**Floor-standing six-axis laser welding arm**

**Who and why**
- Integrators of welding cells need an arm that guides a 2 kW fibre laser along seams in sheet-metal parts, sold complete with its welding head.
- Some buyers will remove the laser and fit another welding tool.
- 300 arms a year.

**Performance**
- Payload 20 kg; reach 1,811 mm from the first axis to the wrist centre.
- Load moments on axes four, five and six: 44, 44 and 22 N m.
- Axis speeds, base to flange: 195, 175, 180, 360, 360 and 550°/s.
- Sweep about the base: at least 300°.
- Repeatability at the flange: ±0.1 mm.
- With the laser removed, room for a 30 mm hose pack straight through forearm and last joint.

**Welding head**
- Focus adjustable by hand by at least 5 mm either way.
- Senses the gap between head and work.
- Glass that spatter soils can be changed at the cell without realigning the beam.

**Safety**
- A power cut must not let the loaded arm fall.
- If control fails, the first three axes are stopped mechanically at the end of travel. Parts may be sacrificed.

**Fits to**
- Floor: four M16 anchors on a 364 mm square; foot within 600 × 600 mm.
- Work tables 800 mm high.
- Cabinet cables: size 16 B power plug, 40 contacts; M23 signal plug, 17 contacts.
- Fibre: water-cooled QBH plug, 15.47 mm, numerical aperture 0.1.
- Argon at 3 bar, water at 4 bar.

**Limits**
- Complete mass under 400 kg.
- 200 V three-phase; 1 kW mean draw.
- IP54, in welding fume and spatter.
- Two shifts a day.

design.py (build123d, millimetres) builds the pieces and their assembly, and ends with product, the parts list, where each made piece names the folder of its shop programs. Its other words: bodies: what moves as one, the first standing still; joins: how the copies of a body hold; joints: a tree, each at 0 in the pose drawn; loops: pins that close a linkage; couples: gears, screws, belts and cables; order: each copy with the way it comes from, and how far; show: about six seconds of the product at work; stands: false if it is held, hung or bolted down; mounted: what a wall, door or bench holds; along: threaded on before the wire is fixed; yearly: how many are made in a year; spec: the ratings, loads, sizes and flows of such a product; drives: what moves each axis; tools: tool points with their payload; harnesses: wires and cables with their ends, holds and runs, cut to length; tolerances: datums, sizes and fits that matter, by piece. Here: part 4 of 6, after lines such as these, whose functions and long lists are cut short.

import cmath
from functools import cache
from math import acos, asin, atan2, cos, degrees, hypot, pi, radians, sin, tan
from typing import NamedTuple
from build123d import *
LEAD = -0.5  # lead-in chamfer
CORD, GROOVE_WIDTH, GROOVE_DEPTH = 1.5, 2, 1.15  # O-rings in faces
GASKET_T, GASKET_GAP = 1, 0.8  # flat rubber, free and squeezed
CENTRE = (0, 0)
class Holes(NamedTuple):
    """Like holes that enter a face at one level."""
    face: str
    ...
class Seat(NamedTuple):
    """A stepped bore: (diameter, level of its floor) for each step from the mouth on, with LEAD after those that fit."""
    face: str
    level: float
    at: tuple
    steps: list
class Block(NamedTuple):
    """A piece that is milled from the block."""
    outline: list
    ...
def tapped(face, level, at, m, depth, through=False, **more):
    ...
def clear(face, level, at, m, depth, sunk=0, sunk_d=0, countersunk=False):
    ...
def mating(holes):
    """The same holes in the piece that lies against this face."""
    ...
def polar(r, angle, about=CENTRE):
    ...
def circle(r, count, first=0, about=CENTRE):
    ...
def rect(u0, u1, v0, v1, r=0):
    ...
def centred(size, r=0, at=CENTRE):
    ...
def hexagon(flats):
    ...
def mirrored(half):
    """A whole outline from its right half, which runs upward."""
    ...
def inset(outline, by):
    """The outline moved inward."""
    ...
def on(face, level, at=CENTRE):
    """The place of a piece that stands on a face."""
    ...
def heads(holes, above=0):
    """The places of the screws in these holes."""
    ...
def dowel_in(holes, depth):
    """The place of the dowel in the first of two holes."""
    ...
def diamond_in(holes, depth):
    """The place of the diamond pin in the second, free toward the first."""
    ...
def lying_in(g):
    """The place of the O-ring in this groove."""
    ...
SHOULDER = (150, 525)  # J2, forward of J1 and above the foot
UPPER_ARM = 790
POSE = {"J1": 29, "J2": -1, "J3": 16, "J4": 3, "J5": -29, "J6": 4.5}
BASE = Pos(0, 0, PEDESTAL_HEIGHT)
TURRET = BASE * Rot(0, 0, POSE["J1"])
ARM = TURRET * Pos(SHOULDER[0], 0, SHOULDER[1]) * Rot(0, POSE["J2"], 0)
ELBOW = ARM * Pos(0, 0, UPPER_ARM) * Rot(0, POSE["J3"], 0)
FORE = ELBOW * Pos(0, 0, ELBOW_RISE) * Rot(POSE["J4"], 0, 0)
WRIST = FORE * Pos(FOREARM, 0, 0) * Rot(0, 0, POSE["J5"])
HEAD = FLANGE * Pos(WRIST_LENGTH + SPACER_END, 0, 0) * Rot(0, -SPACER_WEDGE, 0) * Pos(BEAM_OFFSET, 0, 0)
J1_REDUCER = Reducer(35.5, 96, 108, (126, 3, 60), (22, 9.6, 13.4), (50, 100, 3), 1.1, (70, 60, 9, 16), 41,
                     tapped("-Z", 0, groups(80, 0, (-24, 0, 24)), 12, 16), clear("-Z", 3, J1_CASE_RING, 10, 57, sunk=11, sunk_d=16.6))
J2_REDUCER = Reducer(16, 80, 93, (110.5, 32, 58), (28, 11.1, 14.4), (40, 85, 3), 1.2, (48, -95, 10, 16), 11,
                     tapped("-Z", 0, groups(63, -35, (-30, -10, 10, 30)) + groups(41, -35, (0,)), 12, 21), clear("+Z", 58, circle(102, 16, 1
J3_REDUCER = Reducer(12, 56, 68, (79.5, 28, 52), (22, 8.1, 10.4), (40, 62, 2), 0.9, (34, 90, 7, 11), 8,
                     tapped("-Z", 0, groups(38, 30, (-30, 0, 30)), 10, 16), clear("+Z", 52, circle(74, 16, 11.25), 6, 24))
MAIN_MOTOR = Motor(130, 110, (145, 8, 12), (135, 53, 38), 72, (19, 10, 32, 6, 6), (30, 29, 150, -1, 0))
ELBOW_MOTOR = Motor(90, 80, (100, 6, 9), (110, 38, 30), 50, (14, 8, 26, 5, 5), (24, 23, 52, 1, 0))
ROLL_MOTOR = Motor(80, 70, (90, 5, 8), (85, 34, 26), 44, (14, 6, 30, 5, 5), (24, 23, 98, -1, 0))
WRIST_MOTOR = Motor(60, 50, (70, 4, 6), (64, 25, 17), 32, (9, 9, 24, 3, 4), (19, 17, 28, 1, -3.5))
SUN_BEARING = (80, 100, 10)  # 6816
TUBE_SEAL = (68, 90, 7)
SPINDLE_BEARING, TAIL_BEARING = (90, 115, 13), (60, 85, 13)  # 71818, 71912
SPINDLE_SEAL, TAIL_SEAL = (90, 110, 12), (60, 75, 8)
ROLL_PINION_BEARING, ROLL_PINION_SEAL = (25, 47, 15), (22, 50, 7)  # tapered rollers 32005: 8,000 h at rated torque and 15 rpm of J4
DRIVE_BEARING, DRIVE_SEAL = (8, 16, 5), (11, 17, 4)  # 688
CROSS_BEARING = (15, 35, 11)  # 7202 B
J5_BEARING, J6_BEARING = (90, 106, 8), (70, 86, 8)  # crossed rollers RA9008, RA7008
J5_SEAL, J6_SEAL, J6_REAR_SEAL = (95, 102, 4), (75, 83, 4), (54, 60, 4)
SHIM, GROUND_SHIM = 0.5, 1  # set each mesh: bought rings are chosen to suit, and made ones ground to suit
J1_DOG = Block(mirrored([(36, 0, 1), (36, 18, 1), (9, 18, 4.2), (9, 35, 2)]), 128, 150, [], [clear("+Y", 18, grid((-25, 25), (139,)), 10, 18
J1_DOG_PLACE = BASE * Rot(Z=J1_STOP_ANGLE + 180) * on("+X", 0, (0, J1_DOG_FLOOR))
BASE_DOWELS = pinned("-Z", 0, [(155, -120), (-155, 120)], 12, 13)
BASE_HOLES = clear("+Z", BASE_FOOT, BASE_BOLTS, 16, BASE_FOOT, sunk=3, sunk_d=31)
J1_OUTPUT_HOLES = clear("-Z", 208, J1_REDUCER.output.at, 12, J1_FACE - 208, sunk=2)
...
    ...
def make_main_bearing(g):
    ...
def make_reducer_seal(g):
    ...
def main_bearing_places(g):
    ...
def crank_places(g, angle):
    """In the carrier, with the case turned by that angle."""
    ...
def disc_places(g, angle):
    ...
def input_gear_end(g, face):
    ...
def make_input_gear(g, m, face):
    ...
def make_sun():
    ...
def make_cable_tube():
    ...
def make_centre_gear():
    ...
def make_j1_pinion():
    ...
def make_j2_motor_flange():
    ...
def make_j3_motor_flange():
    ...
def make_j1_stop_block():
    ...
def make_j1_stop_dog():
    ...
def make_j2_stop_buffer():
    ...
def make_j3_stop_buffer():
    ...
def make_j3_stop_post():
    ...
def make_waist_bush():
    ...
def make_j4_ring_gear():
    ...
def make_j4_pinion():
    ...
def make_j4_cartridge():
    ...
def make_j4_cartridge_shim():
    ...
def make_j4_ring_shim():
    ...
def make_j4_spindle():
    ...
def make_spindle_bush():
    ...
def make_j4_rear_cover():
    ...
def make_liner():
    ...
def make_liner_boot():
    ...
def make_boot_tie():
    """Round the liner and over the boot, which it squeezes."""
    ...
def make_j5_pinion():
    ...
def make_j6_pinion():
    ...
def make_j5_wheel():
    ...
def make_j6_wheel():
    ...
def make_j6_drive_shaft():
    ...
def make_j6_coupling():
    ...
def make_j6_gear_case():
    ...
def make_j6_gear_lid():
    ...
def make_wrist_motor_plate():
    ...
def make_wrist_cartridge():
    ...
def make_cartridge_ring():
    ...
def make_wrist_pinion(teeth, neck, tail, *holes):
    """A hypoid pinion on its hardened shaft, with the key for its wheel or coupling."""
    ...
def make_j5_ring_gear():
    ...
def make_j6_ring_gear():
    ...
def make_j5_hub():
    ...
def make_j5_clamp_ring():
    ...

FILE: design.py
def make_cross_shaft():
    with BuildPart() as p:
        turn(CROSS_SHAFT_PROFILE)
        with BuildSketch(Plane.XY.offset(CROSS_HEXAGON_SPAN[0])):
            Circle(2 * CROSS_R)
            Polygon(*hexagon(CROSS_FLATS), align=None, mode=Mode.SUBTRACT)
        extrude(amount=CROSS_HEXAGON_SPAN[1] - CROSS_HEXAGON_SPAN[0], mode=Mode.SUBTRACT)
        drill(CROSS_SHAFT_HOLES)
    return p.part


def make_bevel_gear(k):
    """Straight teeth that run to the wrist centre, which is the origin; 0 drives, 1 turns the flange."""
    teeth, mate = BEVEL_TEETH[k], BEVEL_TEETH[1 - k]
    pitch = Vector(teeth, 0, mate) * BEVEL_MODULE / 2
    outward, toe, spur = Vector(mate, 0, -teeth).normalized(), 1 - BEVEL_FACE / pitch.length, teeth * hypot(teeth, mate) / mate
    side = [polar(r, half) for r, half in flank(BEVEL_MODULE, spur, BEVEL_BACKLASH / 2)]
    side = [(side[0][0] - 0.3, side[0][1]), *side[1:]]
    heel = [pitch + outward * (u - BEVEL_MODULE * spur / 2) + Vector(0, v, 0) for u, v in side + [(u, -v) for u, v in side[::-1]]]
    root = pitch - outward * 1.25 * BEVEL_MODULE
    tooth = Solid.make_loft([Wire.make_polygon([v * scale for v in heel]) for scale in (toe + 0.004, 0.996)], ruled=True)
    with BuildPart() as p:
        turn([(root.X * toe, root.Z * toe), (root.X, root.Z), *BEVEL_BACKS[k]])
        drill(BEVEL_HOLES if k else DRIVING_BEVEL_SCREWS)
        add([tooth.rotate(Axis.Z, 360 * n / teeth) for n in range(teeth)])
    return p.part


def make_j6_shim():
    return folded(J6_SHIM)


def make_j6_bearing_housing():
    with BuildPart() as p:
        turn(J6_HOUSING_PROFILE)
        drill(J6_HOUSING_HOLES)
    return p.part


def make_j6_retainer():
    with BuildPart() as p:
        turn(RETAINER_PROFILE)
        drill(RETAINER_HOLES, RETAINER_MARK)
    return p.part


def make_tool_flange():
    with BuildPart() as p:
        turn(FLANGE_PROFILE)
        drill(*FLANGE_HOLES, FLANGE_MARK)
    return p.part


def make_wrist_gasket():
    return folded(WRIST_GASKET)


def make_wrist_cover():
    return folded(WRIST_LID)


def make_side_plate():
    return folded(SIDE_PLATE)


# ---------------------------------------------------------------- Pedestal


def make_foot_plate():
    return folded(FOOT_PLATE)


def make_column():
    with BuildPart() as p:
        with BuildSketch():
            RectangleRounded(COLUMN_SIDE, COLUMN_SIDE, COLUMN_CORNER)
            offset(amount=-COLUMN_WALL, mode=Mode.SUBTRACT)
        extrude(amount=COLUMN_HEIGHT)
    return p.part


@cache
def make_gusset():
    return folded(GUSSET)


def make_top_plate():
    with BuildPart() as p:
        add(folded(TOP_PLATE))
        drill(TOP_PLATE_HOLES, TOP_PLATE_DOWELS, PEDESTAL_TIE_HOLE)
    return p.part


# ---------------------------------------------------------------- Connector plate


def make_connector_plate():
    with BuildPart() as p:
        add(folded(CONNECTOR_PLATE))
        drill(SOCKET_SCREWS, SIGNAL_SCREWS, BATTERY_SCREWS, STANDOFF_HOLES)
    return p.part


def make_plate_gasket():
    return folded(PLATE_GASKET)


def make_power_socket():
    """With the four studs that the hood's levers catch."""
    with BuildPart() as p:
        pad(centred(POWER_FLANGE, 4), "Z", -POWER_FLANGE[2], 0)
        pad(centred((93.5, POWER_FLANGE[1]), 5), "Z", -POWER_HEIGHT, 0)
        for x in (-30, 30):
            turn(rod(3, -POWER_FLANGE[1] / 2 - 5, POWER_FLANGE[1] / 2 + 5), "Y", (x, -14))
        pad(inset(centred(POWER_CUT_OUT, 3), 0.5), "Z", 0, 10)
        pad(centred(POWER_CUT_OUT, 2), "Z", -POWER_HEIGHT, -20, Mode.SUBTRACT)
        for at in POWER_EARTH_CONTACTS:
            pad(centred((1.5, 8), at=at), "Z", 2 - POWER_HEIGHT, -20)
        drill(Holes("-Z", -20, POWER_CONTACTS, 2.6, 8), clear("-Z", -POWER_FLANGE[2], POWER_BOLTS, 4, POWER_FLANGE[2]))
    return p.part


def make_signal_socket():
    r, neck = SIGNAL_THREAD / 2, SIGNAL_CUT_OUT / 2 - 0.2
    with BuildPart() as p:
        pad(centred(SIGNAL_FLANGE, 2), "Z", -SIGNAL_FLANGE[2], 0)
        turn([(0, -8), (r - 2, -8), (r - 2, -20), (r, -20, LEAD), (r, 0), (neck, 0), (neck, 10, LEAD), (0, 10)])
        drill(Holes("-Z", -8, SIGNAL_CONTACTS, 1, 5), clear("-Z", -SIGNAL_FLANGE[2], SIGNAL_BOLTS, 2.5, SIGNAL_FLANGE[2]))
    return p.part


def make_battery_case():
    with BuildPart() as p:
        pad(BATTERY_CASE, "Z", -BATTERY_DEPTH, 0)
        turn(rod(5, 0, PLATE_T + 2), at=(BATTERY_LEAD_AT[0] - BATTERY_AT[0], BATTERY_LEAD_AT[1] - BATTERY_AT[1]))
        pad(rect(-52.8, 52.8, -CELL_SIZE[1] / 2, CELL_SIZE[1] / 2), "Z", -BATTERY_DEPTH, -2, Mode.SUBTRACT)
        drill(clear("-Z", -2, [(y - BATTERY_AT[0], 0) for y, _ in BATTERY_SCREWS.at], 3, 2), BATTERY_LID_SCREWS)
    return p.part


def make_battery_lid():
    with BuildPart() as p:
        drafted(BATTERY_CASE, "Z", [(-BATTERY_DEPTH, 0), (-BATTERY_DEPTH - 2, 1)])
        pad(rect(-52, 52, -20, 20, 2), "Z", -BATTERY_DEPTH, -2 - CELL_SIZE[0])
        drill(clear("-Z", -BATTERY_DEPTH - 2, BATTERY_LID_SCREWS.at, 3, 2))
    return p.part


@cache
def make_cell():
    r, end = CELL_SIZE[0] / 2, CELL_SIZE[1] / 2
    return make_round([(0, -end), (r, -end, 1), (r, end - 1.5, 1), (3.5, end - 1.5), (3.5, end), (0, end)])


@cache
def make_standoff():
    with BuildPart() as p:
        pad(circle(3.1, 6), "Z", 0, BOARD_RISE)
        turn(rod(1.5, -PLATE_T, 0))
        turn(rod(1.5, 2, BOARD_RISE), mode=Mode.SUBTRACT)
    return p.part


def bare_board(size, holes, d):
    with BuildPart() as p:
        with BuildSketch():
            Rectangle(*size)
            with Locations(*holes):
                Circle(d / 2, mode=Mode.SUBTRACT)
        extrude(amount=1.6)
    return p.part


def make_encoder_board():
    return bare_board(BOARD_SIZE, BOARD_HOLES, 3.2)


# ---------------------------------------------------------------- Covers, guards and cable brackets


def make_base_bracket():
    return folded(BASE_BRACKET)


def make_waist_bracket():
    return folded(WAIST_BRACKET)


def make_sleeve_bracket():
    return folded(SLEEVE_BRACKET)


def make_elbow_bracket():
    return folded(ELBOW_BRACKET)


@cache
def make_conduit_bracket():
    return folded(CONDUIT_BRACKET)


def make_harness_cover():
    return folded(HARNESS_COVER)


@cache
def make_cable_tie(r, crown):
    """Through two slots of the harness cover and round the bundle."""
    outside = COVER_INSIDE - COVER_T
    loop = mirrored([(TIE_SPREAD, outside, 0.3), (TIE_SPREAD, COVER_INSIDE + 1, 1), (crown, COVER_INSIDE + 2 * r, r - 1)])
    with BuildPart() as p:
        pad(inset(loop, -TIE_SIZE[1]), "Z", -TIE_SIZE[0] / 2, TIE_SIZE[0] / 2)
        pad(rect(TIE_SPREAD - 4, TIE_SPREAD + 4, outside - 5, outside, 1), "Z", -4, 4)
        pad(loop, "Z", -TIE_SIZE[0], TIE_SIZE[0], Mode.SUBTRACT)
    return p.part


@cache
def make_tie_mount():
    """A screw-in saddle with a slot for the tie round the conduit."""
    with BuildPart() as p:
        turn([(0, -6), (3, -6, -0.5), (3, 0), (9, 0), (9, 8, 1.5), (0, 8)])
        pad(rect(-4.5, 4.5, 2.5, 5), "Y", -10, 10, Mode.SUBTRACT)
    return p.part


def make_arm_cap():
    return folded(ARM_CAP)


def make_cable_guard():
    return folded(LABEL_PLATE)


def make_j4_motor_guard():
    return folded(J4_GUARD)


def make_equipment_shelf():
    return folded(SHELF)


def hood_body(wall, rim=HOOD_RIM):
    with BuildPart() as p:
        drafted(HOOD_PLAN, "Z", [(z, wall + (z - HOOD_RIM) * HOOD_DRAFT) for z in (rim, HOOD_TOP + 10)])
        pad(inset(HOOD_ROOF, wall), "Y", 0, 300, Mode.INTERSECT)
        roof = [f for f in p.faces() if f.normal_at().Z > 0.2]
        fillet([e for e in p.edges() if sum(e.is_same(other) for f in roof for other in f.edges()) == 1], 10 - wall)
    return p.part


def make_motor_hood():
    with BuildPart() as p:
        add(hood_body(0))
        add(hood_body(HOOD_WALL, HOOD_RIM - 1), mode=Mode.SUBTRACT)
        mill(HOOD_NOTCH)
        drill(HOOD_HOLES)
    return p.part


@cache
def make_hood_post():
    with BuildPart() as p:
        turn(POST_PROFILE)
        drill(POST_HOLE, POST_TOMMY_HOLE)
    return p.part


# ---------------------------------------------------------------- Laser head


def make_tool_adapter():
    with BuildPart() as p:
        turn(ADAPTER_PROFILE)
        drill(*ADAPTER_HOLES)
    return p.part


def make_tool_spacer():
    with BuildPart() as p:
        turn(SPACER_PROFILE)
        split(bisect_by=Plane(SPACER_FACE), keep=Keep.BOTTOM)
        drill(SPACER_HOLES, SPACER_PIN_HOLE)
        drill(SPACER_SCREWS, SPACER_DOWELS, frame=SPACER_FACE)
    return p.part


def make_head_bracket():
    return milled(HEAD_BRACKET)


def make_head_plate():
    return milled(HEAD_PLATE)


def make_fibre_block():
    return milled(FIBRE_BLOCK)


def make_upper_window_block():
    return milled(UPPER_BLOCK)


def make_collimator_block():
    return milled(COLLIMATOR_BLOCK)


def make_focus_block():
    return milled(FOCUS_BLOCK)


def make_lower_window_block():
    return milled(WINDOW_BLOCK)


def make_gas_block():
    with BuildPart() as p:
        add(milled(GAS_BLOCK))
        turn(GAS_CONE, mode=Mode.INTERSECT)
    return p.part


def make_cooling_plate():
    return milled(COOLER)


def make_focus_cooler():
    return milled(FOCUS_COOLER)

def drawer(size, block, aperture):
    """The drawer of that block: the cover glass lies in it under a sealing ring that grips the recess."""
    return Block(drawer_outline(*size, 0.1), block.top - DRAWER_HEIGHT, block.top - 0.1,
                 [Seat("+Z", block.top - 0.1, CENTRE, [(GLASS_D + 0.2, block.top - 2 - GLASS_T), (aperture, block.top - DRAWER_HEIGHT - 1)])],
                 [tapped("-Y", 0.1 - DRAWER_HALF, block.holes[2].at, 4, 7)], grooves=[drawer_groove(block.top)])


UPPER_DRAWER, LOWER_DRAWER = drawer(UPPER_SIZE, UPPER_BLOCK, 18), drawer(LOWER_SIZE, WINDOW_BLOCK, 20)


def make_upper_drawer():
    return milled(UPPER_DRAWER)


def make_lower_drawer():
    return milled(LOWER_DRAWER)


def make_collimator_barrel():
    return make_round(BARREL_PROFILE)


def make_lens_spacer():
    return make_round(LENS_SPACER)


@cache
def make_lens_ring():
    with BuildPart() as p:
        turn(LENS_RING)
        mill(LENS_RING_SLOT)
    return p.part


@cache
def make_lens():
    r = LENS_D / 2
    return make_round([(0, -1.4), (6, -1.4, 60), (r - 1.5, 0), (r, 0), (r, LENS_EDGE), (r - 1.5, LENS_EDGE), (6, LENS_EDGE + 1.4, 60), (0, LENS_EDGE + 1.4)])


def make_focus_carriage():
    return make_round(CARRIAGE_PROFILE)


def make_focus_dial():
    with BuildPart() as p:
        turn(DIAL_PROFILE)
        drill(DIAL_PIN_HOLE)
        engrave(DIAL_INDEX)
    return p.part


def make_dial_bezel():
    with BuildPart() as p:
        turn(BEZEL_PROFILE)
        drill(BEZEL_HOLES)
        engrave(BEZEL_TICKS)
    return p.part


def make_fibre_socket():
    return make_round(SOCKET_PROFILE)


def make_contact_sleeve():
    with BuildPart() as p:
        turn(CONTACT_SLEEVE)
        turn(CONTACT_GROOVE, mode=Mode.SUBTRACT)
    return p.part


def make_contact_band():
    """A rolled strip, open along one side."""
    with BuildPart() as p:
        turn(BAND_PROFILE)
        pad(rect(0, 2 * BAND_R, -2, 2), "Z", *BAND_SPAN, Mode.SUBTRACT)
    return p.part


def make_fibre_lock_ring():
    with BuildPart() as p:
        turn(LOCK_RING_PROFILE)
        mill(LOCK_RING_SLOT)
    return p.part


def make_fibre_plug():
    """With its bayonet lugs and two water ports."""
    (width, reach), side, r = PLUG_LUGS, PLUG_PORTS[1][1], PLUG_WATER_WAY / 2
    with BuildPart() as p:
        turn(FIBRE_PLUG_PROFILE)
        pad(centred((width, 2 * reach), 1.5), "Z", SOCKET_TOP, PLUG_COLLAR)
        pad(centred((12, 2 * side + 12), 6), "Z", PLUG_JACKET - 5, PLUG_JACKET + 5)
        for at in PLUG_PORTS:
            turn([(0, PLUG_JACKET), (5, PLUG_JACKET), (5, PLUG_PORT_TOP, LEAD), (0, PLUG_PORT_TOP)], at=at)
        drill(Holes("+Z", PLUG_PORT_TOP, PLUG_PORTS, PLUG_WATER_WAY, PLUG_PORT_TOP - PLUG_JACKET))
        pad(centred((2 * r + 1, 2 * (side + r) + 1), r), "Z", PLUG_JACKET - r, PLUG_JACKET + r, Mode.SUBTRACT)
    return p.part


def make_nozzle_holder():
    return make_round(HOLDER_PROFILE)


def make_ring_nut():
    return make_round(RING_NUT_PROFILE)


def make_nozzle():
    return make_round(NOZZLE_PROFILE)


@cache
def make_fitting():
    with BuildPart() as p:
        pad(circle(4.9, 6), "Z", 0, 5)
        turn([(0, -4), (2.5, -4, LEAD), (2.5, 0), (4.2, 0), (4.2, FITTING_LENGTH, LEAD), (0, FITTING_LENGTH)])
        turn(rod(1.2, -4, FITTING_LENGTH), mode=Mode.SUBTRACT)
    return p.part


@cache
def make_elbow_fitting():
    with BuildPart() as p:
        pad(circle(4.9, 6), "Z", 0, 13)
        turn(rod(2.5, -4, 0))
        turn([(0, 0), (4, 0), (4, FITTING_LENGTH, LEAD), (0, FITTING_LENGTH)], "Y", (0, 8))
        turn(rod(1.2, -4, 9.5), mode=Mode.SUBTRACT)
        turn(rod(1.1, 0, FITTING_LENGTH), "Y", (0, 8), Mode.SUBTRACT)
    return p.part


def make_sensor_box():
    return milled(SENSOR_BOX)


def make_sensor_lid():
    return folded(SENSOR_LID)


def make_sensor_board():
    return bare_board(SENSOR_BOARD_SIZE, SENSOR_BOARD_HOLES, 3.2)


def make_gland():
    with BuildPart() as p:
        pad(circle(7.4, 6), "Z", 0, 14)
        turn([(0, -6), (5, -6, LEAD), (5, 0), (6.3, 0), (6.3, 32, 2), (0, 32)])
        turn(rod(2.1, -6, 32), mode=Mode.SUBTRACT)
    return p.part


if __name__ == "__main__":
    assembly = Compound(children=[
        Location() * make_foot_plate(),  # Foot plate-1
        Pos(0, 0, FOOT_PLATE.t) * make_column(),  # Column-1
        *[at * make_gusset() for at in GUSSET_PLACES],  # Gusset
        BASE * Pos(0, 0, -TOP_PLATE.t) * make_top_plate(),  # Top plate-1
        *[Pos(*at, FOOT_PLATE.t) * make_ring(17, 30, 3) for at in ANCHORS],  # Washer M16
        *[Pos(*at, ANCHOR_RISE) * make_cap_screw(16, ANCHOR_RISE) for at in ANCHORS],  # Anchor screw
        BASE * make_base(),  # Base-1
        *[BASE * at * make_ring(17, 30, 3) for at in heads(BASE_HOLES)],  # Washer M16
        *[BASE * at * make_cap_screw(16, 35) for at in heads(BASE_HOLES, 3)],  # Base screw
        BASE * dowel_in(mating(BASE_DOWELS), 10) * make_dowel(12, 22),  # Base dowel-1
        BASE * diamond_in(mating(BASE_DOWELS), 10) * make_diamond_pin(12, 22, 10),  # Base diamond pin-1
        J1_DOG_PLACE * make_j1_stop_dog(),  # J1 stop dog-1
        *[J1_DOG_PLACE * at * make_cap_screw(10, 20) for at in heads(J1_DOG.holes[0])],  # J1 dog screw
        BASE * heads(BASE_EARTH_HOLE)[0] * make_ring(*EARTH_WASHER),  # Earth washer-1
        BASE * heads(BASE_EARTH_HOLE, EARTH_WASHER[2])[0] * make_cap_screw(6, 10),  # Frame earth screw-1
        PLATE * Pos(0, 0, PLATE_T + (GASKET_GAP - GASKET_T) / 2) * make_plate_gasket(),  # Plate gasket-1
        PLATE * make_connector_plate(),  # Connector plate-1
        *[BASE * at * make_cap_screw(5, 12) for at in heads(PLATE_SCREWS, GASKET_GAP + PLATE_T)],  # Connector plate screw
        PLATE * Pos(*POWER_SOCKET_AT) * make_power_socket(),  # Power socket-1
        PLATE * Pos(*SIGNAL_SOCKET_AT) * make_signal_socket(),  # Signal socket-1
        *[PLATE * at * make_cap_screw(4, 8) for at in heads(SOCKET_SCREWS, POWER_FLANGE[2])],  # Socket screw
        *[PLATE * at * make_cap_screw(2.5, 6) for at in heads(SIGNAL_SCREWS, SIGNAL_FLANGE[2])],  # Signal socket screw
        PLATE * Pos(*BATTERY_AT) * make_battery_case(),  # Battery case-1
        *[PLATE * at * make_button_screw(3, 6) for at in heads(BATTERY_SCREWS, 2)],  # Battery case screw
        *[PLATE * Pos(*BATTERY_AT) * at * make_cell() for at in CELL_PLACES],  # Encoder cell
        PLATE * Pos(*BATTERY_AT) * make_battery_lid(),  # Battery lid-1
        *[PLATE * Pos(*BATTERY_AT) * at * make_cap_screw(3, 8) for at in heads(BATTERY_LID_SCREWS, 2)],  # Battery lid screw
        *[PLATE * Pos(*at, PLATE_T) * make_standoff() for at in STANDOFF_HOLES.at],  # Board standoff
        PLATE * Pos(*BOARD_AT, PLATE_T + BOARD_RISE) * make_encoder_board(),  # Encoder board-1
        *[PLATE * Pos(*at, PLATE_T + BOARD_RISE + 1.6) * make_cap_screw(3, 6) for at in STANDOFF_HOLES.at],  # Encoder board screw
        PLATE * Pos(0, BASE_BRACKET_LEVEL + BASE_BRACKET.holes[0][0], PLATE_T) * Rot(Z=-90) * make_base_bracket(),  # Base bracket-1
        *[PLATE * at * make_button_screw(6, 16) for at in heads(PLATE_BOLTS)[:2]],  # Base bracket screw
        *[PLATE * at * make_button_screw(6, 16) for at in heads(PLATE_BOLTS)[2:]],  # Earth screw
        *[PLATE * Pos(*at, PLATE_T) * make_ring(*EARTH_WASHER) for at in EARTH_STUDS],  # Earth washer
        *[PLATE * Pos(*at, PLATE_T + (EARTH_WASHER[2] if at in EARTH_STUDS else BASE_BRACKET.t)) * make_nut(6, 10, 5.2) for at in PLATE_BOLTS.at],  # Plate nut
        BASE * make_cable_tube(),  # Cable tube-1
        *[BASE * at * make_sunk_screw(4, 12) for at in heads(TUBE_HOLES)],  # Cable tube screw
        BASE * Pos(0, 0, sum(TUBE_GROOVE) / 2) * make_o_ring(68, 2),  # Cable tube O-ring-1
        TURRET * J1_GEARBOX * make_reducer_case(J1_REDUCER, CASE_MARK, CASE_PIN_HOLE),  # J1 reducer case-1
        TURRET * J1_GEARBOX * heads(CASE_PIN_HOLE, -CASE_PIN_HOLE.depth)[0] * make_spring_pin(*SPRING_PIN),  # J1 case spring pin-1
        BASE * J1_GEARBOX * make_reducer_carrier(J1_REDUCER),  # J1 reducer carrier-1
        *[BASE * J1_GEARBOX * at * make_reducer_crank(J1_REDUCER) for at in crank_places(J1_REDUCER, POSE["J1"])],  # J1 reducer crank
        *[BASE * J1_GEARBOX * at * make_reducer_disc(J1_REDUCER) for at in disc_places(J1_REDUCER, POSE["J1"])],  # J1 reducer disc
        *[TURRET * J1_GEARBOX * at * make_main_bearing(J1_REDUCER) for at in main_bearing_places(J1_REDUCER)],  # J1 main bearing
        TURRET * J1_GEARBOX * Pos(0, 0, 4.5) * make_reducer_seal(J1_REDUCER),  # J1 output seal-1
        *[BASE * at * make_cap_screw(12, 45) for at in heads(J1_OUTPUT_HOLES)],  # J1 output screw
        SUN * make_sun(),  # J1 reducer sun-1
        BASE * Pos(0, 0, SUN_LOW) * make_inner_ring(*SUN_BEARING),  # Lower sun bearing inner ring-1
        BASE * Pos(0, 0, SUN_LOW) * make_outer_ring(*SUN_BEARING),  # Lower sun bearing outer ring-1
        TURRET * Pos(0, 0, SUN_HIGH) * make_inner_ring(*SUN_BEARING, deep=1),  # Upper sun bearing inner ring-1
        TURRET * Pos(0, 0, SUN_HIGH) * make_outer_ring(*SUN_BEARING, deep=1),  # Upper sun bearing outer ring-1
        SUN * make_centre_gear(),  # Centre gear-1
        *[SUN * at * make_cap_screw(5, 12) for at in heads(CENTRE_GEAR_HOLES)],  # Centre gear screw, thread lock
        TURRET * make_turret(),  # Turret-1
        TURRET * heads(EYE_BOLT_HOLE)[0] * make_eye_bolt(10, 17, 25, 45),  # Eye bolt-1
        TURRET * heads(LIFTING_EYE_HOLE)[0] * make_eye_bolt(16, 27, 35, 63),  # Lifting eye-1
        *[TURRET * at * make_cap_screw(10, 16) for at in heads(LEDGE_SCREWS)],  # Ledge screw
        *[TURRET * J1_GEARBOX * at * make_cap_screw(10, 65) for at in heads(J1_REDUCER.case)],  # J1 case screw
        TURRET * on("-Z", WAIST_BUSH_LEVEL) * make_lip_seal(*TUBE_SEAL),  # Cable tube seal-1
        TURRET * Pos(0, 0, WAIST_BUSH_LEVEL) * make_waist_bush(),  # Waist bush-1
        TURRET * lying_in(J1_CASE_GROOVE) * make_o_ring(J1_CASE_GROOVE.bore),  # J1 case O-ring-1
        J1_STOP_PLACE * make_j1_stop_block(),  # J1 stop block-1
        *[J1_STOP_PLACE * at * make_cap_screw(10, 30) for at in heads(J1_STOP.holes[0])],  # J1 stop screw
        *[TURRET * at * make_plug(10, 9, 16, 5) for at in heads(J1_PLUG_HOLES)],  # Grease plug
        *[at * make_o_ring(MAIN_MOTOR.o_ring) for at in (TURRET * lying_in(J1_MOTOR_GROOVE), J2_FLANGE * lying_in(J2_FLANGE_GROOVES[0]))],  # Main motor O-ring
        *[at * make_motor_housing(MAIN_MOTOR) for at in (J1_MOTOR * Rot(Z=-90), J2_MOTOR * Rot(Z=180))],  # Main motor housing
        *[at * make_stator(MAIN_MOTOR) for at in (J1_MOTOR, J2_MOTOR)],  # Main motor stator
        *[at * make_rotor(MAIN_MOTOR) for at in (J1_ROTOR, J2_MOTOR)],  # Main motor rotor
        *[motor * at * make_motor_bearing(MAIN_MOTOR) for motor in (J1_MOTOR, J2_MOTOR) for at in motor_bearing_places(MAIN_MOTOR)],  # Main motor bearing
        *[at * make_brake(MAIN_MOTOR) for at in (J1_MOTOR, J2_MOTOR)],  # Main motor brake 20 N m
        *[at * make_encoder(MAIN_MOTOR) for at in (J1_MOTOR, J2_MOTOR)],  # Main motor encoder
        *[motor * Pos(*at, MAIN_MOTOR.bolts[2]) * make_cap_screw(8, 25) for motor in (J1_MOTOR, J2_MOTOR) for at in MAIN_MOTOR.holes],  # Main motor screw
        J1_ROTOR * make_j1_pinion(),  # J1 pinion-1
        J1_ROTOR * on("-Z", J1_PINION_PROFILE[0][1]) * make_ring(6.6, 22, 2),  # J1 pinion washer-1
        J1_ROTOR * on("-Z", J1_PINION_PROFILE[0][1] - 2) * make_cap_screw(6, 16),  # J1 pinion screw, thread lock-1
        TURRET * on("+Y", J2_FACE, SHOULDER) * make_reducer_case(J2_REDUCER),  # J2 reducer case-1
        ARM * J2_GEARBOX * make_reducer_carrier(J2_REDUCER),  # J2 reducer carrier-1
        *[ARM * J2_GEARBOX * at * make_reducer_crank(J2_REDUCER) for at in crank_places(J2_REDUCER, -POSE["J2"])],  # J2 reducer crank
        *[ARM * J2_GEARBOX * at * make_reducer_disc(J2_REDUCER) for at in disc_places(J2_REDUCER, -POSE["J2"])],  # J2 reducer disc
        *[TURRET * on("+Y", J2_FACE, SHOULDER) * at * make_main_bearing(J2_REDUCER) for at in main_bearing_places(J2_REDUCER)],  # J2 main bearing
        TURRET * on("+Y", J2_FACE, SHOULDER) * Pos(0, 0, 4.5) * make_reducer_seal(J2_REDUCER),  # J2 output seal-1
        J2_FLANGE * make_j2_motor_flange(),  # J2 motor flange-1
        J2_FLANGE * lying_in(J2_FLANGE_GROOVES[1]) * make_o_ring(J2_FLANGE_GROOVES[1].bore),  # J2 case O-ring-1
        *[J2_FLANGE * at * make_plug(10, 9, 16, 5) for at in heads(J2_FLANGE_HOLES[2])],  # Grease plug
        *[J2_FLANGE * at * make_cap_screw(8, 70) for at in heads(J2_FLANGE_HOLES[0])],  # J2 case screw
        J2_MOTOR * make_input_gear(J2_REDUCER, MAIN_MOTOR, J2_FACE),  # J2 input gear-1
        J2_MOTOR * on("-Z", input_gear_end(J2_REDUCER, J2_FACE)) * make_cap_screw(6, 30),  # J2 input screw, thread lock-1
        WAIST_PLACE * make_waist_bracket(),  # Waist bracket-1
        SLEEVE_PLACE * make_sleeve_bracket(),  # Sleeve bracket-1
        *[at * make_conduit_bracket() for at in CONDUIT_PLACES],  # Conduit bracket
        *[TURRET * at * make_cap_screw(6, 12) for holes in (WAIST_BRACKET_SCREWS, SLEEVE_BRACKET_SCREWS, TAIL_SCREWS, SIDE_BRACKET_SCREWS) for at in heads(holes, CONDUIT_BRACKET.t)],  # Turret bracket screw
        TURRET * on("-Y", LABEL_PLATE.t) * make_cable_guard(),  # Cable guard-1
        *[TURRET * at * make_cap_screw(5, 10) for at in heads(LABEL_PLATE_SCREWS, LABEL_PLATE.t)],  # Cable guard screw
        *[TURRET * at * make_hood_post() for at in heads(HOOD_POSTS)],  # Hood post
        TURRET * make_motor_hood(),  # Motor hood-1
        *[TURRET * at * make_ring(6.4, 18, 1.6) for at in heads(HOOD_HOLES)],  # Hood washer
        *[TURRET * at * make_button_screw(6, 12) for at in heads(HOOD_HOLES, 1.6)],  # Hood screw, nylon patch
        ARM * make_upper_arm(),  # Upper arm-1
        *[ARM * at * make_ring(13, 20, 2) for at in heads(J2_OUTPUT_HOLES)],  # J2 output washer
        *[ARM * at * make_cap_screw(12, 45) for at in heads(J2_OUTPUT_HOLES, 2)],  # J2 output screw
        *[ARM * at * make_plug(10, 9, 16, 5) for at in heads(HUB_PLUG_HOLES)],  # Grease plug
        *[ARM * at * make_j2_stop_buffer() for at in J2_BUFFER_PLACES],  # J2 stop buffer
        *[ARM * at * make_j3_stop_buffer() for at in J3_BUFFER_PLACES],  # J3 stop buffer
        ARM * heads(ARM_EARTH_HOLE)[0] * make_ring(*EARTH_WASHER),  # Earth washer-5
        ARM * heads(ARM_EARTH_HOLE, EARTH_WASHER[2])[0] * make_cap_screw(6, 10),  # Frame earth screw-2

        ARM * on("-Y", COVER_INSIDE) * make_harness_cover(),  # Harness cover-1
        *[ARM * at * make_ring(*COVER_WASHER) for at in heads(COVER_SCREWS, COVER_T)],  # Harness cover washer
        *[ARM * at * make_cap_screw(8, 16) for at in heads(COVER_SCREWS, COVER_T + COVER_WASHER[2])],  # Harness cover screw
        *[ARM * Pos(0, 0, z) * make_cable_tie(BUNDLE_R, 5.5) for z in BUNDLE_TIES],  # Cable tie
        *[ARM * Pos(0, 0, z) * make_cable_tie(CUFF_R, CUFF_R + 1.5) for z in CUFF_TIES],  # Cuff tie
        *[ARM * at * make_ring(10.5, 18, 1.6) for at in heads(J3_OUTPUT_HOLES)],  # J3 output washer
        *[ARM * at * make_cap_screw(10, 35) for at in heads(J3_OUTPUT_HOLES, 1.6)],  # J3 output screw
        ARM * on("-Y", CAP_SCREWS.level, (0, UPPER_ARM)) * make_arm_cap(),  # Arm cap-1
        *[ARM * at * make_button_screw(4, 8) for at in heads(CAP_SCREWS, ARM_CAP.t)],  # Arm cap screw
        ELBOW * make_elbow_housing(),  # Elbow housing-1
        ELBOW * on("+Y", J3_FACE) * make_reducer_case(J3_REDUCER),  # J3 reducer case-1
        ARM * J3_GEARBOX * make_reducer_carrier(J3_REDUCER),  # J3 reducer carrier-1
        *[ARM * J3_GEARBOX * at * make_reducer_crank(J3_REDUCER) for at in crank_places(J3_REDUCER, POSE["J3"])],  # J3 reducer crank
        *[ARM * J3_GEARBOX * at * make_reducer_disc(J3_REDUCER) for at in disc_places(J3_REDUCER, POSE["J3"])],  # J3 reducer disc
        *[ELBOW * on("+Y", J3_FACE) * at * make_main_bearing(J3_REDUCER) for at in main_bearing_places(J3_REDUCER)],  # J3 main bearing
        ELBOW * on("+Y", J3_FACE) * Pos(0, 0, 4.5) * make_reducer_seal(J3_REDUCER),  # J3 output seal-1
        J3_FLANGE * make_j3_motor_flange(),  # J3 motor flange-1
        J3_FLANGE * lying_in(J3_FLANGE_GROOVES[1]) * make_o_ring(J3_FLANGE_GROOVES[1].bore),  # J3 case O-ring-1
        J3_FLANGE * lying_in(J3_FLANGE_GROOVES[0]) * make_o_ring(ELBOW_MOTOR.o_ring),  # J3 motor O-ring-1
        *[J3_FLANGE * at * make_plug(6, 8, 10, 3) for at in heads(J3_FLANGE_HOLES[2])],  # J3 grease plug
        *[J3_FLANGE * at * make_cap_screw(6, 50) for at in heads(J3_FLANGE_HOLES[0])],  # J3 case screw
        J3_MOTOR * make_motor_housing(ELBOW_MOTOR),  # J3 motor housing-1
        J3_MOTOR * make_stator(ELBOW_MOTOR),  # J3 motor stator-1
        J3_MOTOR * make_rotor(ELBOW_MOTOR),  # J3 motor rotor-1
        *[J3_MOTOR * at * make_motor_bearing(ELBOW_MOTOR) for at in motor_bearing_places(ELBOW_MOTOR)],  # J3 motor bearing
        J3_MOTOR * make_brake(ELBOW_MOTOR),  # J3 motor brake 5 N m-1
        J3_MOTOR * make_encoder(ELBOW_MOTOR),  # J3 motor encoder-1
        *[J3_MOTOR * Pos(*at, ELBOW_MOTOR.bolts[2]) * make_cap_screw(6, 20) for at in ELBOW_MOTOR.holes],  # J3 motor screw
        J3_MOTOR * make_input_gear(J3_REDUCER, ELBOW_MOTOR, J3_FACE),  # J3 input gear-1
        J3_MOTOR * on("-Z", input_gear_end(J3_REDUCER, J3_FACE)) * make_cap_screw(5, 25),  # J3 input screw, thread lock-1
        ELBOW * heads(J3_STOP_HOLE)[0] * make_j3_stop_post(),  # J3 stop post-1
        ELBOW * heads(J3_STOP_HOLE)[0] * heads(J3_POST_HOLE)[0] * make_cap_screw(8, 65),  # J3 stop screw-1
        ELBOW * heads(ELBOW_VENT_HOLE)[0] * make_cap_screw(6, 8),  # Elbow pad screw-1
        ELBOW * heads(OIL_PLUG_HOLE)[0] * make_plug(10, 9, 16, 5),  # Grease plug-7
        ELBOW * Pos(0, 0, SHELF_SCREWS.level) * make_equipment_shelf(),  # Equipment shelf-1
        *[ELBOW * at * make_button_screw(6, 16) for at in heads(SHELF_SCREWS, SHELF.t)],  # Shelf screw
        *[FORE * heads(hole)[0] * Rot(Z=angle) * make_tie_mount() for hole, angle in zip(TIE_HOLES, (55, -45))],  # Tie mount
        BASE * Pos(0, 0, -TOP_PLATE.t) * heads(PEDESTAL_TIE_HOLE)[0] * Rot(Z=90) * make_tie_mount(),  # Tie mount-3
        ELBOW_BRACKET_PLACE * make_elbow_bracket(),  # Elbow bracket-1
        *[ELBOW * at * make_cap_screw(6, 12) for at in heads(ELBOW_BRACKET_SCREWS, ELBOW_BRACKET.t)],  # Elbow bracket screw, thread lock
        *[ELBOW * at * make_cap_screw(6, 10) for at in heads(BARREL_BRACKET_SCREWS, CONDUIT_BRACKET.t)],  # Barrel bracket screw, thread lock
        J4_MOTOR * Rot(Z=-90) * make_motor_housing(ROLL_MOTOR),  # J4 motor housing-1
        J4_MOTOR * make_stator(ROLL_MOTOR),  # J4 motor stator-1
        J4_MOTOR * make_rotor(ROLL_MOTOR),  # J4 motor rotor-1
        *[J4_MOTOR * at * make_motor_bearing(ROLL_MOTOR) for at in motor_bearing_places(ROLL_MOTOR)],  # J4 motor bearing
        J4_MOTOR * make_brake(ROLL_MOTOR),  # J4 motor brake 3 N m-1
        J4_MOTOR * make_encoder(ROLL_MOTOR),  # J4 motor encoder-1
        *[J4_MOTOR * Pos(*at, ROLL_MOTOR.bolts[2]) * make_cap_screw(5, 16) for at in ROLL_MOTOR.holes],  # J4 motor screw
        ELBOW * lying_in(ROLL_MOTOR_GROOVE) * make_o_ring(ROLL_MOTOR.o_ring),  # J4 motor O-ring-1
        ELBOW * on("+X", GUARD_FRONT - GUARD_T) * make_j4_motor_guard(),  # J4 motor guard-1
        *[ELBOW * at * make_cap_screw(5, 10) for at in heads(GUARD_SCREWS, GUARD_T)],  # Guard screw
        ROLL_LINE * make_j4_cartridge(),  # J4 cartridge-1
        ROLL_LINE * Pos(0, 0, ROLL_FLANGE) * make_j4_cartridge_shim(),  # J4 cartridge shim-1
        ROLL_LINE * Pos(0, 0, sum(ROLL_GROOVE) / 2) * make_o_ring(50.5),  # J4 cartridge O-ring-1
        ROLL_LINE * Pos(0, 0, ROLL_MOUTH) * make_lip_seal(*ROLL_PINION_SEAL),  # J4 pinion seal-1
        *[ROLL_LINE * at * make_cap_screw(4, 20) for at in heads(ROLL_CARTRIDGE_HOLES)],  # J4 cartridge screw, thread lock
        *[ROLL_LINE * at * make_taper_cone() for at in ROLL_BEARING_PLACES],  # J4 pinion bearing inner ring
        *[ROLL_LINE * at * make_taper_cup() for at in ROLL_BEARING_PLACES],  # J4 pinion bearing outer ring
        ROLL_LINE * make_j4_pinion(),  # J4 hypoid pinion-1
        ROLL_LINE * on("-Z", ROLL_BEARINGS[0]) * make_locknut(25, 38, 32, 7),  # J4 locknut-1
        J4_LINE * Pos(0, 0, SPINDLE_SEAT) * make_inner_ring(*SPINDLE_BEARING),  # J4 front bearing inner ring-1
        J4_LINE * Pos(0, 0, SPINDLE_SEAT) * make_outer_ring(*SPINDLE_BEARING),  # J4 front bearing outer ring-1
        J4_LINE * Pos(0, 0, TAIL_SEAT) * make_inner_ring(*TAIL_BEARING),  # J4 rear bearing inner ring-1
        J4_LINE * Pos(0, 0, TAIL_SEAT) * make_outer_ring(*TAIL_BEARING),  # J4 rear bearing outer ring-1
        J4_LINE * on("-Z", BARREL_FRONT - 1) * make_lip_seal(*SPINDLE_SEAL),  # J4 front seal-1
        J4_LINE * Pos(0, 0, REAR_COVER_SEAT.steps[1][1]) * make_lip_seal(*TAIL_SEAL),  # J4 rear seal-1
        J4_LINE * on("-Z", TAIL_SEAT) * make_ring(76, 84.8, SHIM),  # J4 preload shim-1
        J4_LINE * make_j4_rear_cover(),  # J4 rear cover-1
        ELBOW * lying_in(REAR_COVER_GROOVE) * make_o_ring(REAR_COVER_GROOVE.bore),  # Rear cover O-ring-1
        *[J4_LINE * at * make_sunk_screw(5, 16) for at in heads(REAR_COVER_HOLES)],  # Rear cover screw
        FORE_LINE * make_j4_spindle(),  # J4 spindle-1
        FORE_LINE * make_spindle_bush(),  # Spindle bush-1
        FORE_LINE * Pos(0, 0, J4_RING_BACK) * make_j4_ring_shim(),  # J4 ring shim-1
        FORE_LINE * make_j4_ring_gear(),  # J4 hypoid ring gear-1
        *[FORE_LINE * at * make_cap_screw(5, 12) for at in heads(SPINDLE_HOLES[1])],  # J4 ring gear screw, thread lock
        FORE * make_forearm(),  # Forearm-1
        *[FORE * at * make_cap_screw(6, 65) for at in heads(FOREARM_SCREWS, SPINDLE_HOLES[0].depth)],  # Forearm screw
        FORE * make_liner(),  # Liner-1
        FORE * make_liner_boot(),  # Liner boot-1
        *[FORE * Pos(x, 0, 0) * make_boot_tie() for x in BOOT_TIES],  # Boot tie
        FORE * make_forearm_cover(),  # Forearm cover-1
        *[FORE * at * make_cap_screw(4, 10) for at in heads(LID_HOLES)],  # Forearm cover screw
        FORE * on("-Y", SIDE_SCREWS.level) * make_side_plate(),  # Side plate-1
        *[FORE * at * make_button_screw(4, 8) for at in heads(SIDE_SCREWS, SIDE_PLATE.t)],  # Side plate screw
        *[at * make_motor_housing(WRIST_MOTOR) for at in (J5_MOTOR * Rot(Z=180), J6_MOTOR)],  # Wrist motor housing
        *[at * make_stator(WRIST_MOTOR) for at in (J5_MOTOR, J6_MOTOR)],  # Wrist motor stator
        *[at * make_rotor(WRIST_MOTOR) for at in (J5_ROTOR, J6_ROTOR)],  # Wrist motor rotor
        *[motor * at * make_motor_bearing(WRIST_MOTOR) for motor in (J5_MOTOR, J6_MOTOR) for at in motor_bearing_places(WRIST_MOTOR)],  # Wrist motor bearing
        *[at * make_brake(WRIST_MOTOR) for at in (J5_MOTOR, J6_MOTOR)],  # Wrist motor brake 1.5 N m
        *[at * make_encoder(WRIST_MOTOR) for at in (J5_MOTOR, J6_MOTOR)],  # Wrist motor encoder
        *[motor * Pos(*at, WRIST_MOTOR.bolts[2]) * make_cap_screw(4, 12) for motor in (J5_MOTOR, J6_MOTOR) for at in WRIST_MOTOR.holes],  # Wrist motor screw, thread sealant
        J5_ROTOR * make_j5_pinion(),  # J5 pinion-1
        J6_ROTOR * make_j6_pinion(),  # J6 pinion-1
        *[at * on("-Z", J5_PINION.start) * make_ring(4.3, 12, 1) for at in (J5_ROTOR, J6_ROTOR)],  # Wrist pinion washer
        *[at * on("-Z", J5_PINION.start - 1) * make_cap_screw(4, 10) for at in (J5_ROTOR, J6_ROTOR)],  # Wrist pinion screw, thread lock
        FORE_LINE * make_j6_gear_case(),  # J6 gear case-1
        FORE_LINE * make_j6_gear_lid(),  # J6 gear lid-1
        FORE_LINE * dowel_in(GEAR_CASE_DOWELS, 5) * make_dowel(3, 10),  # Gear lid dowel-1
        FORE_LINE * diamond_in(GEAR_CASE_DOWELS, 5) * make_diamond_pin(3, 10, 5),  # Gear lid diamond pin-1
        *[FORE_LINE * at * make_cap_screw(3, 12) for at in heads(GEAR_LID_HOLES)],  # Gear lid screw
        *[FORE * at * make_cap_screw(5, 16) for at in heads(GEAR_CASE_HOLES)],  # Gear case screw
        *[FORE_LINE * at * make_pull_dowel() for at in heads(mating(GEAR_CASE_PINS), -12)],  # Gear case dowel
        *[FORE_LINE * at * make_set_screw(6, 6) for at in heads(GEAR_CASE_PLUG_HOLES)],  # Gear case plug, thread sealant
        *[J6_SHAFT * Pos(0, 0, x) * make_inner_ring(*DRIVE_BEARING) for x in DRIVE_BEARINGS],  # Drive shaft bearing inner ring
        *[J6_SHAFT * Pos(0, 0, x) * make_outer_ring(*DRIVE_BEARING) for x in DRIVE_BEARINGS],  # Drive shaft bearing outer ring
        J6_SHAFT * make_j6_drive_shaft(),  # J6 drive shaft-1
        *[J6_SHAFT * Pos(key_floor(DRIVE_BEARING[0], SMALL_KEY[0]), 0, x) * make_key(*SMALL_KEY) for x in DRIVE_KEYS],  # Drive shaft key
        J6_SHAFT * make_j6_wheel(),  # J6 wheel-1
        J6_SHAFT * make_j6_coupling(),  # J6 coupling-1
        FORE_LINE * make_wrist_motor_plate(),  # Wrist motor plate-1
        FORE * make_wrist_housing(),  # Wrist housing-1
        FORE_LINE * Pos(*J6_SHAFT_AT, FOREARM_END + 0.2) * make_lip_seal(*DRIVE_SEAL),  # Drive shaft seal-1
        FORE_LINE * on("-Z", GEAR_LID, J6_SHAFT_AT) * make_lip_seal(*DRIVE_SEAL),  # Drive shaft seal-2
        FORE_LINE * lying_in(J5_MOTOR_GROOVE) * make_o_ring(WRIST_MOTOR.o_ring),  # J5 motor O-ring-1
        FORE * heads(WRIST_PLUG_HOLE)[0] * make_plug(10, 9, 16, 5),  # Grease plug-8
        FORE * dowel_in(BEAM_DOWELS, 6) * make_dowel(4, 20),  # Wrist dowel-1
        FORE * diamond_in(BEAM_DOWELS, 6) * make_diamond_pin(4, 20, 6),  # Wrist diamond pin-1
        *[FORE * at * make_cap_screw(5, 45) for at in heads(WRIST_SCREWS, BEAM_FLANGE - 1 - FOREARM_END)],  # Wrist screw
        *[at * make_wrist_cartridge() for at in (J5_SHAFT, J6_SHAFT)],  # Wrist cartridge
        *[at * make_cartridge_ring() for at in (J5_SHAFT, J6_SHAFT)],  # Cartridge ring
        *[shaft * at * make_thrust_washer() for shaft in (J5_SHAFT, J6_SHAFT) for at in WRIST_PINION_BEARINGS],  # Wrist pinion bearing washer
        *[shaft * at * make_needle_cup() for shaft in (J5_SHAFT, J6_SHAFT) for at in WRIST_PINION_BEARINGS],  # Wrist pinion bearing cup
        *[shaft * Pos(0, 0, CARTRIDGE_FRONT) * make_nose_bearing() for shaft in (J5_SHAFT, J6_SHAFT)],  # Wrist pinion nose bearing
        J5_SHAFT * make_wrist_pinion(J5_WORM, J5_NECK, J5_TAIL, WRIST_PINION_END),  # J5 hypoid pinion-1
        J6_SHAFT * make_wrist_pinion(J6_WORM, J6_NECK, J6_TAIL),  # J6 hypoid pinion-1
        *[at * on("-Z", PINION_NUT_FACE) * make_locknut(10, 18, 13.5, 4) for at in (J5_SHAFT, J6_SHAFT)],  # Wrist pinion locknut
        J5_SHAFT * make_j5_wheel(),  # J5 wheel-1
        J5_SHAFT * on("-Z", J5_WHEEL.start) * make_ring(3.2, 11, 1),  # J5 wheel washer-1
        J5_SHAFT * on("-Z", J5_WHEEL.start - 1) * make_cap_screw(3, 8),  # J5 wheel screw, thread lock-1
        J5_LINE * Pos(0, 0, BEAM_SEATS[0].steps[1][1]) * make_inner_ring(*J5_BEARING),  # J5 bearing inner ring-1
        J5_LINE * Pos(0, 0, BEAM_SEATS[0].steps[1][1]) * make_outer_ring(*J5_BEARING),  # J5 bearing outer ring-1
        J5_LINE * Pos(0, 0, BEAM_UNDER - 0.2) * make_lip_seal(*J5_SEAL),  # J5 seal-1
        J5_LINE * Pos(0, 0, J5_CLAMP_FACE) * make_j5_clamp_ring(),  # J5 clamp ring-1
        *[FORE * at * make_sunk_screw(3, 8) for at in heads(J5_CLAMP_SCREWS, NIP + J5_CLAMP.t)],  # J5 clamp screw, thread lock
        FORE * WRIST_COVER * Pos(0, 0, (GASKET_GAP - WRIST_GASKET.t) / 2) * make_wrist_gasket(),  # Wrist gasket-1
        FORE * WRIST_COVER * Pos(0, 0, GASKET_GAP) * make_wrist_cover(),  # Wrist cover-1
        *[FORE * WRIST_COVER * at * make_button_screw(4, 8) for at in heads(WRIST_COVER_SCREWS, GASKET_GAP + WRIST_LID.t)],  # Wrist cover screw
        *[FORE * at * make_cap_screw(6, 12) for at in heads(BEAM_BRACKET_SCREWS, CONDUIT_BRACKET.t)],  # Beam bracket screw, thread lock
        WRIST * make_j5_hub(),  # J5 hub-1
        WRIST * Pos(0, 0, J5_CLAMP_FACE) * make_ring(84.2, 95, SHIM),  # J5 ring shim-1
        WRIST * make_j5_ring_gear(),  # J5 hypoid ring gear-1
        *[WRIST * at * make_cap_screw(4, 12) for at in heads(J5_RING_HOLES)],  # J5 ring gear screw, thread lock
        *[WRIST * Pos(0, 0, z) * make_inner_ring(*CROSS_BEARING) for z in CROSS_BEARINGS],  # Cross shaft bearing inner ring
        *[WRIST * Pos(0, 0, z) * make_outer_ring(*CROSS_BEARING) for z in CROSS_BEARINGS],  # Cross shaft bearing outer ring
        CROSS_SHAFT * make_cross_shaft(),  # Cross shaft-1
        *[CROSS_SHAFT * Pos(0, 0, z) * make_ring(15.1, 21, SHIM) for z in CROSS_SHIMS],  # Cross shaft shim
        *[CROSS_SHAFT * at * make_sunk_screw(5, 10) for at in heads(CROSS_SHAFT_HOLES)],  # Cross shaft screw, thread lock
        CROSS_SHAFT * make_j6_ring_gear(),  # J6 hypoid ring gear-1
        CROSS_SHAFT * Pos(0, 0, J6_RING.profile[-1][1]) * make_locknut(12, 22, 17, 4),  # Cross shaft locknut-1
        CROSS_SHAFT * make_bevel_gear(0),  # J6 driving bevel gear-1
        WRIST * make_wrist_body(),  # Wrist body-1
        *[WRIST * at * make_cap_screw(5, 25) for at in heads(BODY_HOLES)],  # Wrist body screw
        J6_LINE * Pos(0, 0, BODY_REAR) * make_lip_seal(*J6_REAR_SEAL),  # J6 rear seal-1
        J6_LINE * Pos(0, 0, BODY_FRONT) * make_j6_shim(),  # J6 shim-1
        J6_LINE * make_j6_bearing_housing(),  # J6 bearing housing-1
        J6_LINE * Pos(0, 0, J6_SEAT) * make_inner_ring(*J6_BEARING),  # J6 bearing inner ring-1
        J6_LINE * Pos(0, 0, J6_SEAT) * make_outer_ring(*J6_BEARING),  # J6 bearing outer ring-1
        J6_LINE * make_j6_retainer(),  # J6 retainer-1
        J6_LINE * on("-Z", RETAINER_HOLES.level - 0.5) * make_lip_seal(*J6_SEAL),  # J6 front seal-1
        *[J6_LINE * at * make_cap_screw(4, 25) for at in heads(RETAINER_HOLES)],  # J6 retainer screw
        TOOL_LINE * make_tool_flange(),  # Tool flange-1
        TOOL_LINE * make_bevel_gear(1),  # J6 driven bevel gear-1
        *[TOOL_LINE * at * make_cap_screw(4, 16) for at in heads(BEVEL_HOLES)],  # Bevel gear screw, thread lock
        TOOL_LINE * make_tool_adapter(),  # Tool adapter-1
        TOOL_LINE * heads(FLANGE_HOLES[2], -5)[0] * Rot(Z=90) * make_diamond_pin(4, 12, 5),  # Tool dowel-1
        *[TOOL_LINE * at * make_cap_screw(4, 12) for at in heads(ADAPTER_HOLES[0])],  # Tool adapter screw
        TOOL_LINE * dowel_in(ADAPTER_HOLES[3], 5) * Rot(Z=CLOCKING) * make_diamond_pin(4, 12, 5),  # Tool dowel-2
        TOOL_LINE * make_tool_spacer(),  # Tool spacer-1
        *[TOOL_LINE * at * make_cap_screw(6, 60) for at in heads(SPACER_HOLES)],  # Tool spacer screw
        HEAD_MOUNT * make_head_bracket(),  # Head bracket-1

        *[HEAD_MOUNT * at * make_cap_screw(6, 25) for at in heads(HEAD_BRACKET.holes[0])],  # Head bracket screw
        HEAD_MOUNT * make_head_plate(),  # Head plate-1
        *[HEAD_MOUNT * at * make_cap_screw(5, 25) for at in heads(HEAD_BRACKET.holes[1])],  # Head screw
        *[HEAD_MOUNT * at * make_cap_screw(5, 12) for at in heads(HEAD_PLATE.holes[1])],  # Head plate screw
        HEAD_MOUNT * heads(PLATE_EDGE_HOLE)[0] * make_cap_screw(5, 8),  # Head plate edge screw-1
        *[frame * dowel_in(holes, 5) * make_dowel(4, 10) for frame, holes in MOUNT_DOWELS],  # Mount dowel
        *[frame * diamond_in(holes, 5) * make_diamond_pin(4, 10, 5) for frame, holes in MOUNT_DOWELS],  # Mount diamond pin
        HEAD * make_fibre_block(),  # Fibre block-1
        HEAD * make_upper_window_block(),  # Upper window block-1
        HEAD * make_collimator_block(),  # Collimator block-1
        HEAD * make_focus_block(),  # Focus block-1
        HEAD * make_lower_window_block(),  # Lower window block-1
        HEAD * make_gas_block(),  # Gas block-1
        *[HEAD * dowel_in(holes, 4) * make_dowel(3, 8) for holes in BLOCK_DOWELS.values()],  # Block dowel
        *[HEAD * diamond_in(holes, 4) * make_diamond_pin(3, 8, 4) for holes in BLOCK_DOWELS.values()],  # Block diamond pin
        *[HEAD * at * make_cap_screw(4, 70) for at in heads(FIBRE_BLOCK.holes[0])],  # Fibre block screw
        *[HEAD * at * make_cap_screw(5, 60) for at in heads(FOCUS_BLOCK.holes[0])],  # Focus block screw
        *[HEAD * at * make_cap_screw(4, 50) for at in heads(GAS_BLOCK.holes[0])],  # Gas block screw
        HEAD * make_upper_drawer(),  # Upper drawer-1
        HEAD * make_lower_drawer(),  # Lower drawer-1
        *[HEAD * Pos(0, 0, z - 2 - GLASS_T) * make_round(rod(GLASS_D / 2, 0, GLASS_T)) for z in (FIBRE_END, FOCUS_END)],  # Cover glass
        *[HEAD * Pos(0, 0, z - 1) * make_o_ring(19.6, 2.4) for z in (FIBRE_END, FOCUS_END)],  # Cover glass ring
        HEAD * heads(UPPER_BLOCK.holes[2])[0] * make_plug(4, 18, 16, 6),  # Upper drawer thumb screw-1
        HEAD * heads(WINDOW_BLOCK.holes[2])[0] * make_plug(4, 25, 16, 6),  # Lower drawer thumb screw-1
        *[HEAD * lying_in(drawer_groove(z)) * make_o_ring(drawer_groove(0).bore - 0.5) for z in (FIBRE_END, FOCUS_END)],  # Drawer O-ring
        *[HEAD * lying_in(g) * make_o_ring(GAS_BLOCK.grooves[0].bore) for g in COLLIMATOR_BLOCK.grooves + GAS_BLOCK.grooves],  # Block O-ring
        HEAD * lying_in(FOCUS_BLOCK.grooves[0]) * make_o_ring(FOCUS_BLOCK.grooves[0].bore),  # Focus block O-ring-1
        HEAD * Pos(0, 0, BARREL_TOP + GROOVE_DEPTH / 2) * make_o_ring(33),  # Barrel O-ring-1
        HEAD * make_collimator_barrel(),  # Collimator barrel-1
        *[HEAD * Pos(0, 0, z) * make_lens() for z in COLLIMATOR_LENSES],  # Collimator lens
        HEAD * Pos(0, 0, -8) * make_lens_spacer(),  # Lens spacer-1
        *[at * make_lens_ring() for at in (HEAD, HEAD * on("-Z", FOCUS_LENS))],  # Lens ring
        HEAD * make_focus_carriage(),  # Focus carriage-1
        HEAD * Pos(0, 0, FOCUS_LENS) * make_lens(),  # Focus lens-1
        DIAL * make_focus_dial(),  # Focus dial-1
        DIAL * dowel_in(DIAL_PIN_HOLE, 6) * make_dowel(4, 10),  # Dial pin-1
        DIAL * Pos(0, 0, 28) * make_o_ring(17.5),  # Dial friction ring-1
        DIAL * make_dial_bezel(),  # Dial bezel-1
        *[DIAL * at * make_sunk_screw(3, 8) for at in heads(BEZEL_HOLES)],  # Bezel screw
        HEAD * make_fibre_socket(),  # Fibre socket-1
        HEAD * make_contact_sleeve(),  # Contact sleeve-1
        HEAD * make_contact_band(),  # Interlock contact band-1
        HEAD * Pos(0, 0, SOCKET_TOP - GROOVE_DEPTH / 2) * make_o_ring(18),  # Fibre plug O-ring-1
        HEAD * make_fibre_lock_ring(),  # Fibre lock ring-1
        HEAD * make_fibre_plug(),  # Fibre plug-1
        HEAD * make_nozzle_holder(),  # Nozzle holder-1
        HEAD * make_round(INSULATOR_PROFILE),  # Nozzle insulator-1
        HEAD * make_ring_nut(),  # Ring nut-1
        HEAD * make_nozzle(),  # Nozzle-1
        COOLER_PLACE * make_cooling_plate(),  # Cooling plate-1
        *[COOLER_PLACE * at * make_cap_screw(3, 12) for at in heads(COOLER.holes[0])],  # Cooling plate screw
        *[COOLER_PLACE * at * make_fitting() for at in heads(COOLER.holes[2]) + heads(COOLER.holes[3])],  # Hose fitting
        HEAD * heads(GAS_BLOCK.holes[2])[0] * make_fitting(),  # Hose fitting-5
        FOCUS_COOLER_PLACE * make_focus_cooler(),  # Focus cooler-1
        *[FOCUS_COOLER_PLACE * at * make_cap_screw(3, 20) for at in heads(FOCUS_COOLER.holes[0])],  # Focus cooler screw
        *[FOCUS_COOLER_PLACE * at * make_fitting() for at in heads(FOCUS_COOLER.holes[1])],  # Hose fitting
        *[HEAD * at * make_elbow_fitting() for at in heads(FIBRE_BLOCK.holes[2])],  # Elbow fitting
        *[at * make_set_screw(4, 5) for at in (HEAD * heads(FIBRE_BLOCK.holes[3])[0], FOCUS_COOLER_PLACE * heads(FOCUS_COOLER.holes[2])[0])],  # Water way plug, thread lock
        SENSOR * make_sensor_box(),  # Sensor box-1
        *[SENSOR * at * make_button_screw(3, 8) for at in heads(SENSOR_BOX.holes[1])],  # Sensor box screw
        *[SENSOR * at * make_ring(3.2, 6, SENSOR_RISE) for at in heads(SENSOR_BOX.holes[2])],  # Sensor board spacer
        SENSOR * Pos(*SENSOR_BOARD_AT, 4 + SENSOR_RISE) * make_sensor_board(),  # Sensor board-1
        *[SENSOR * at * make_cap_screw(3, 8) for at in heads(SENSOR_BOX.holes[2], SENSOR_RISE + 1.6)],  # Sensor board screw
        SENSOR * Pos(0, 0, SENSOR_BOX.top) * make_sensor_lid(),  # Sensor lid-1
        *[SENSOR * at * make_button_screw(3, 8) for at in heads(SENSOR_BOX.holes[0], SENSOR_LID.t)],  # Sensor lid screw
        SENSOR * heads(SENSOR_BOX.holes[4])[0] * make_round(GROMMET_PROFILE),  # Sensor grommet-1
        SENSOR * heads(SENSOR_BOX.holes[3])[0] * make_gland(),  # Sensor gland-1
    ])


# ---------------------------------------------------------------- The product

YELLOW, GREY, BLACK, BLACK_STEEL = "#e9d01f paint", "#54585d paint", "#141414 paint", "blackened steel"
RED, GREEN, DARK_GREEN = "#c0281e plastic", "#5aa845 paint", "#1f8a6a paint"
SERVO = "AC servo motor 200 V {} kW, {} N m, {} rpm, with brake {} N m and absolute encoder"
MAIN_SERVO, ELBOW_SERVO = SERVO.format(2.5, 10, 4000, 20), SERVO.format(1, 4, 4000, 5)
ROLL_SERVO, WRIST_SERVO = SERVO.format(0.75, 2.4, 5000, 3), SERVO.format(0.4, 1.3, 5000, 1.5)
J1_UNIT = f"hollow cycloidal reducer size 100C, ratio {J1_REDUCER.ratio:.1f}, 980 N m, with main bearings"
J2_UNIT = f"cycloidal reducer size 125N, ratio {J2_REDUCER.ratio:.1f}, 1225 N m, with main bearings"
J3_UNIT = f"cycloidal reducer size 42N, ratio {J3_REDUCER.ratio:.0f}, 412 N m, with main bearings"
J4_UNIT, J5_UNIT, J6_UNIT = (f"high-ratio hypoid reducer set, ratio {g.teeth}, lapped pair" for g in (J4_RING, J5_RING, J6_RING))
NEEDLE_UNIT = "combined needle and thrust roller bearing RAXZ 510"
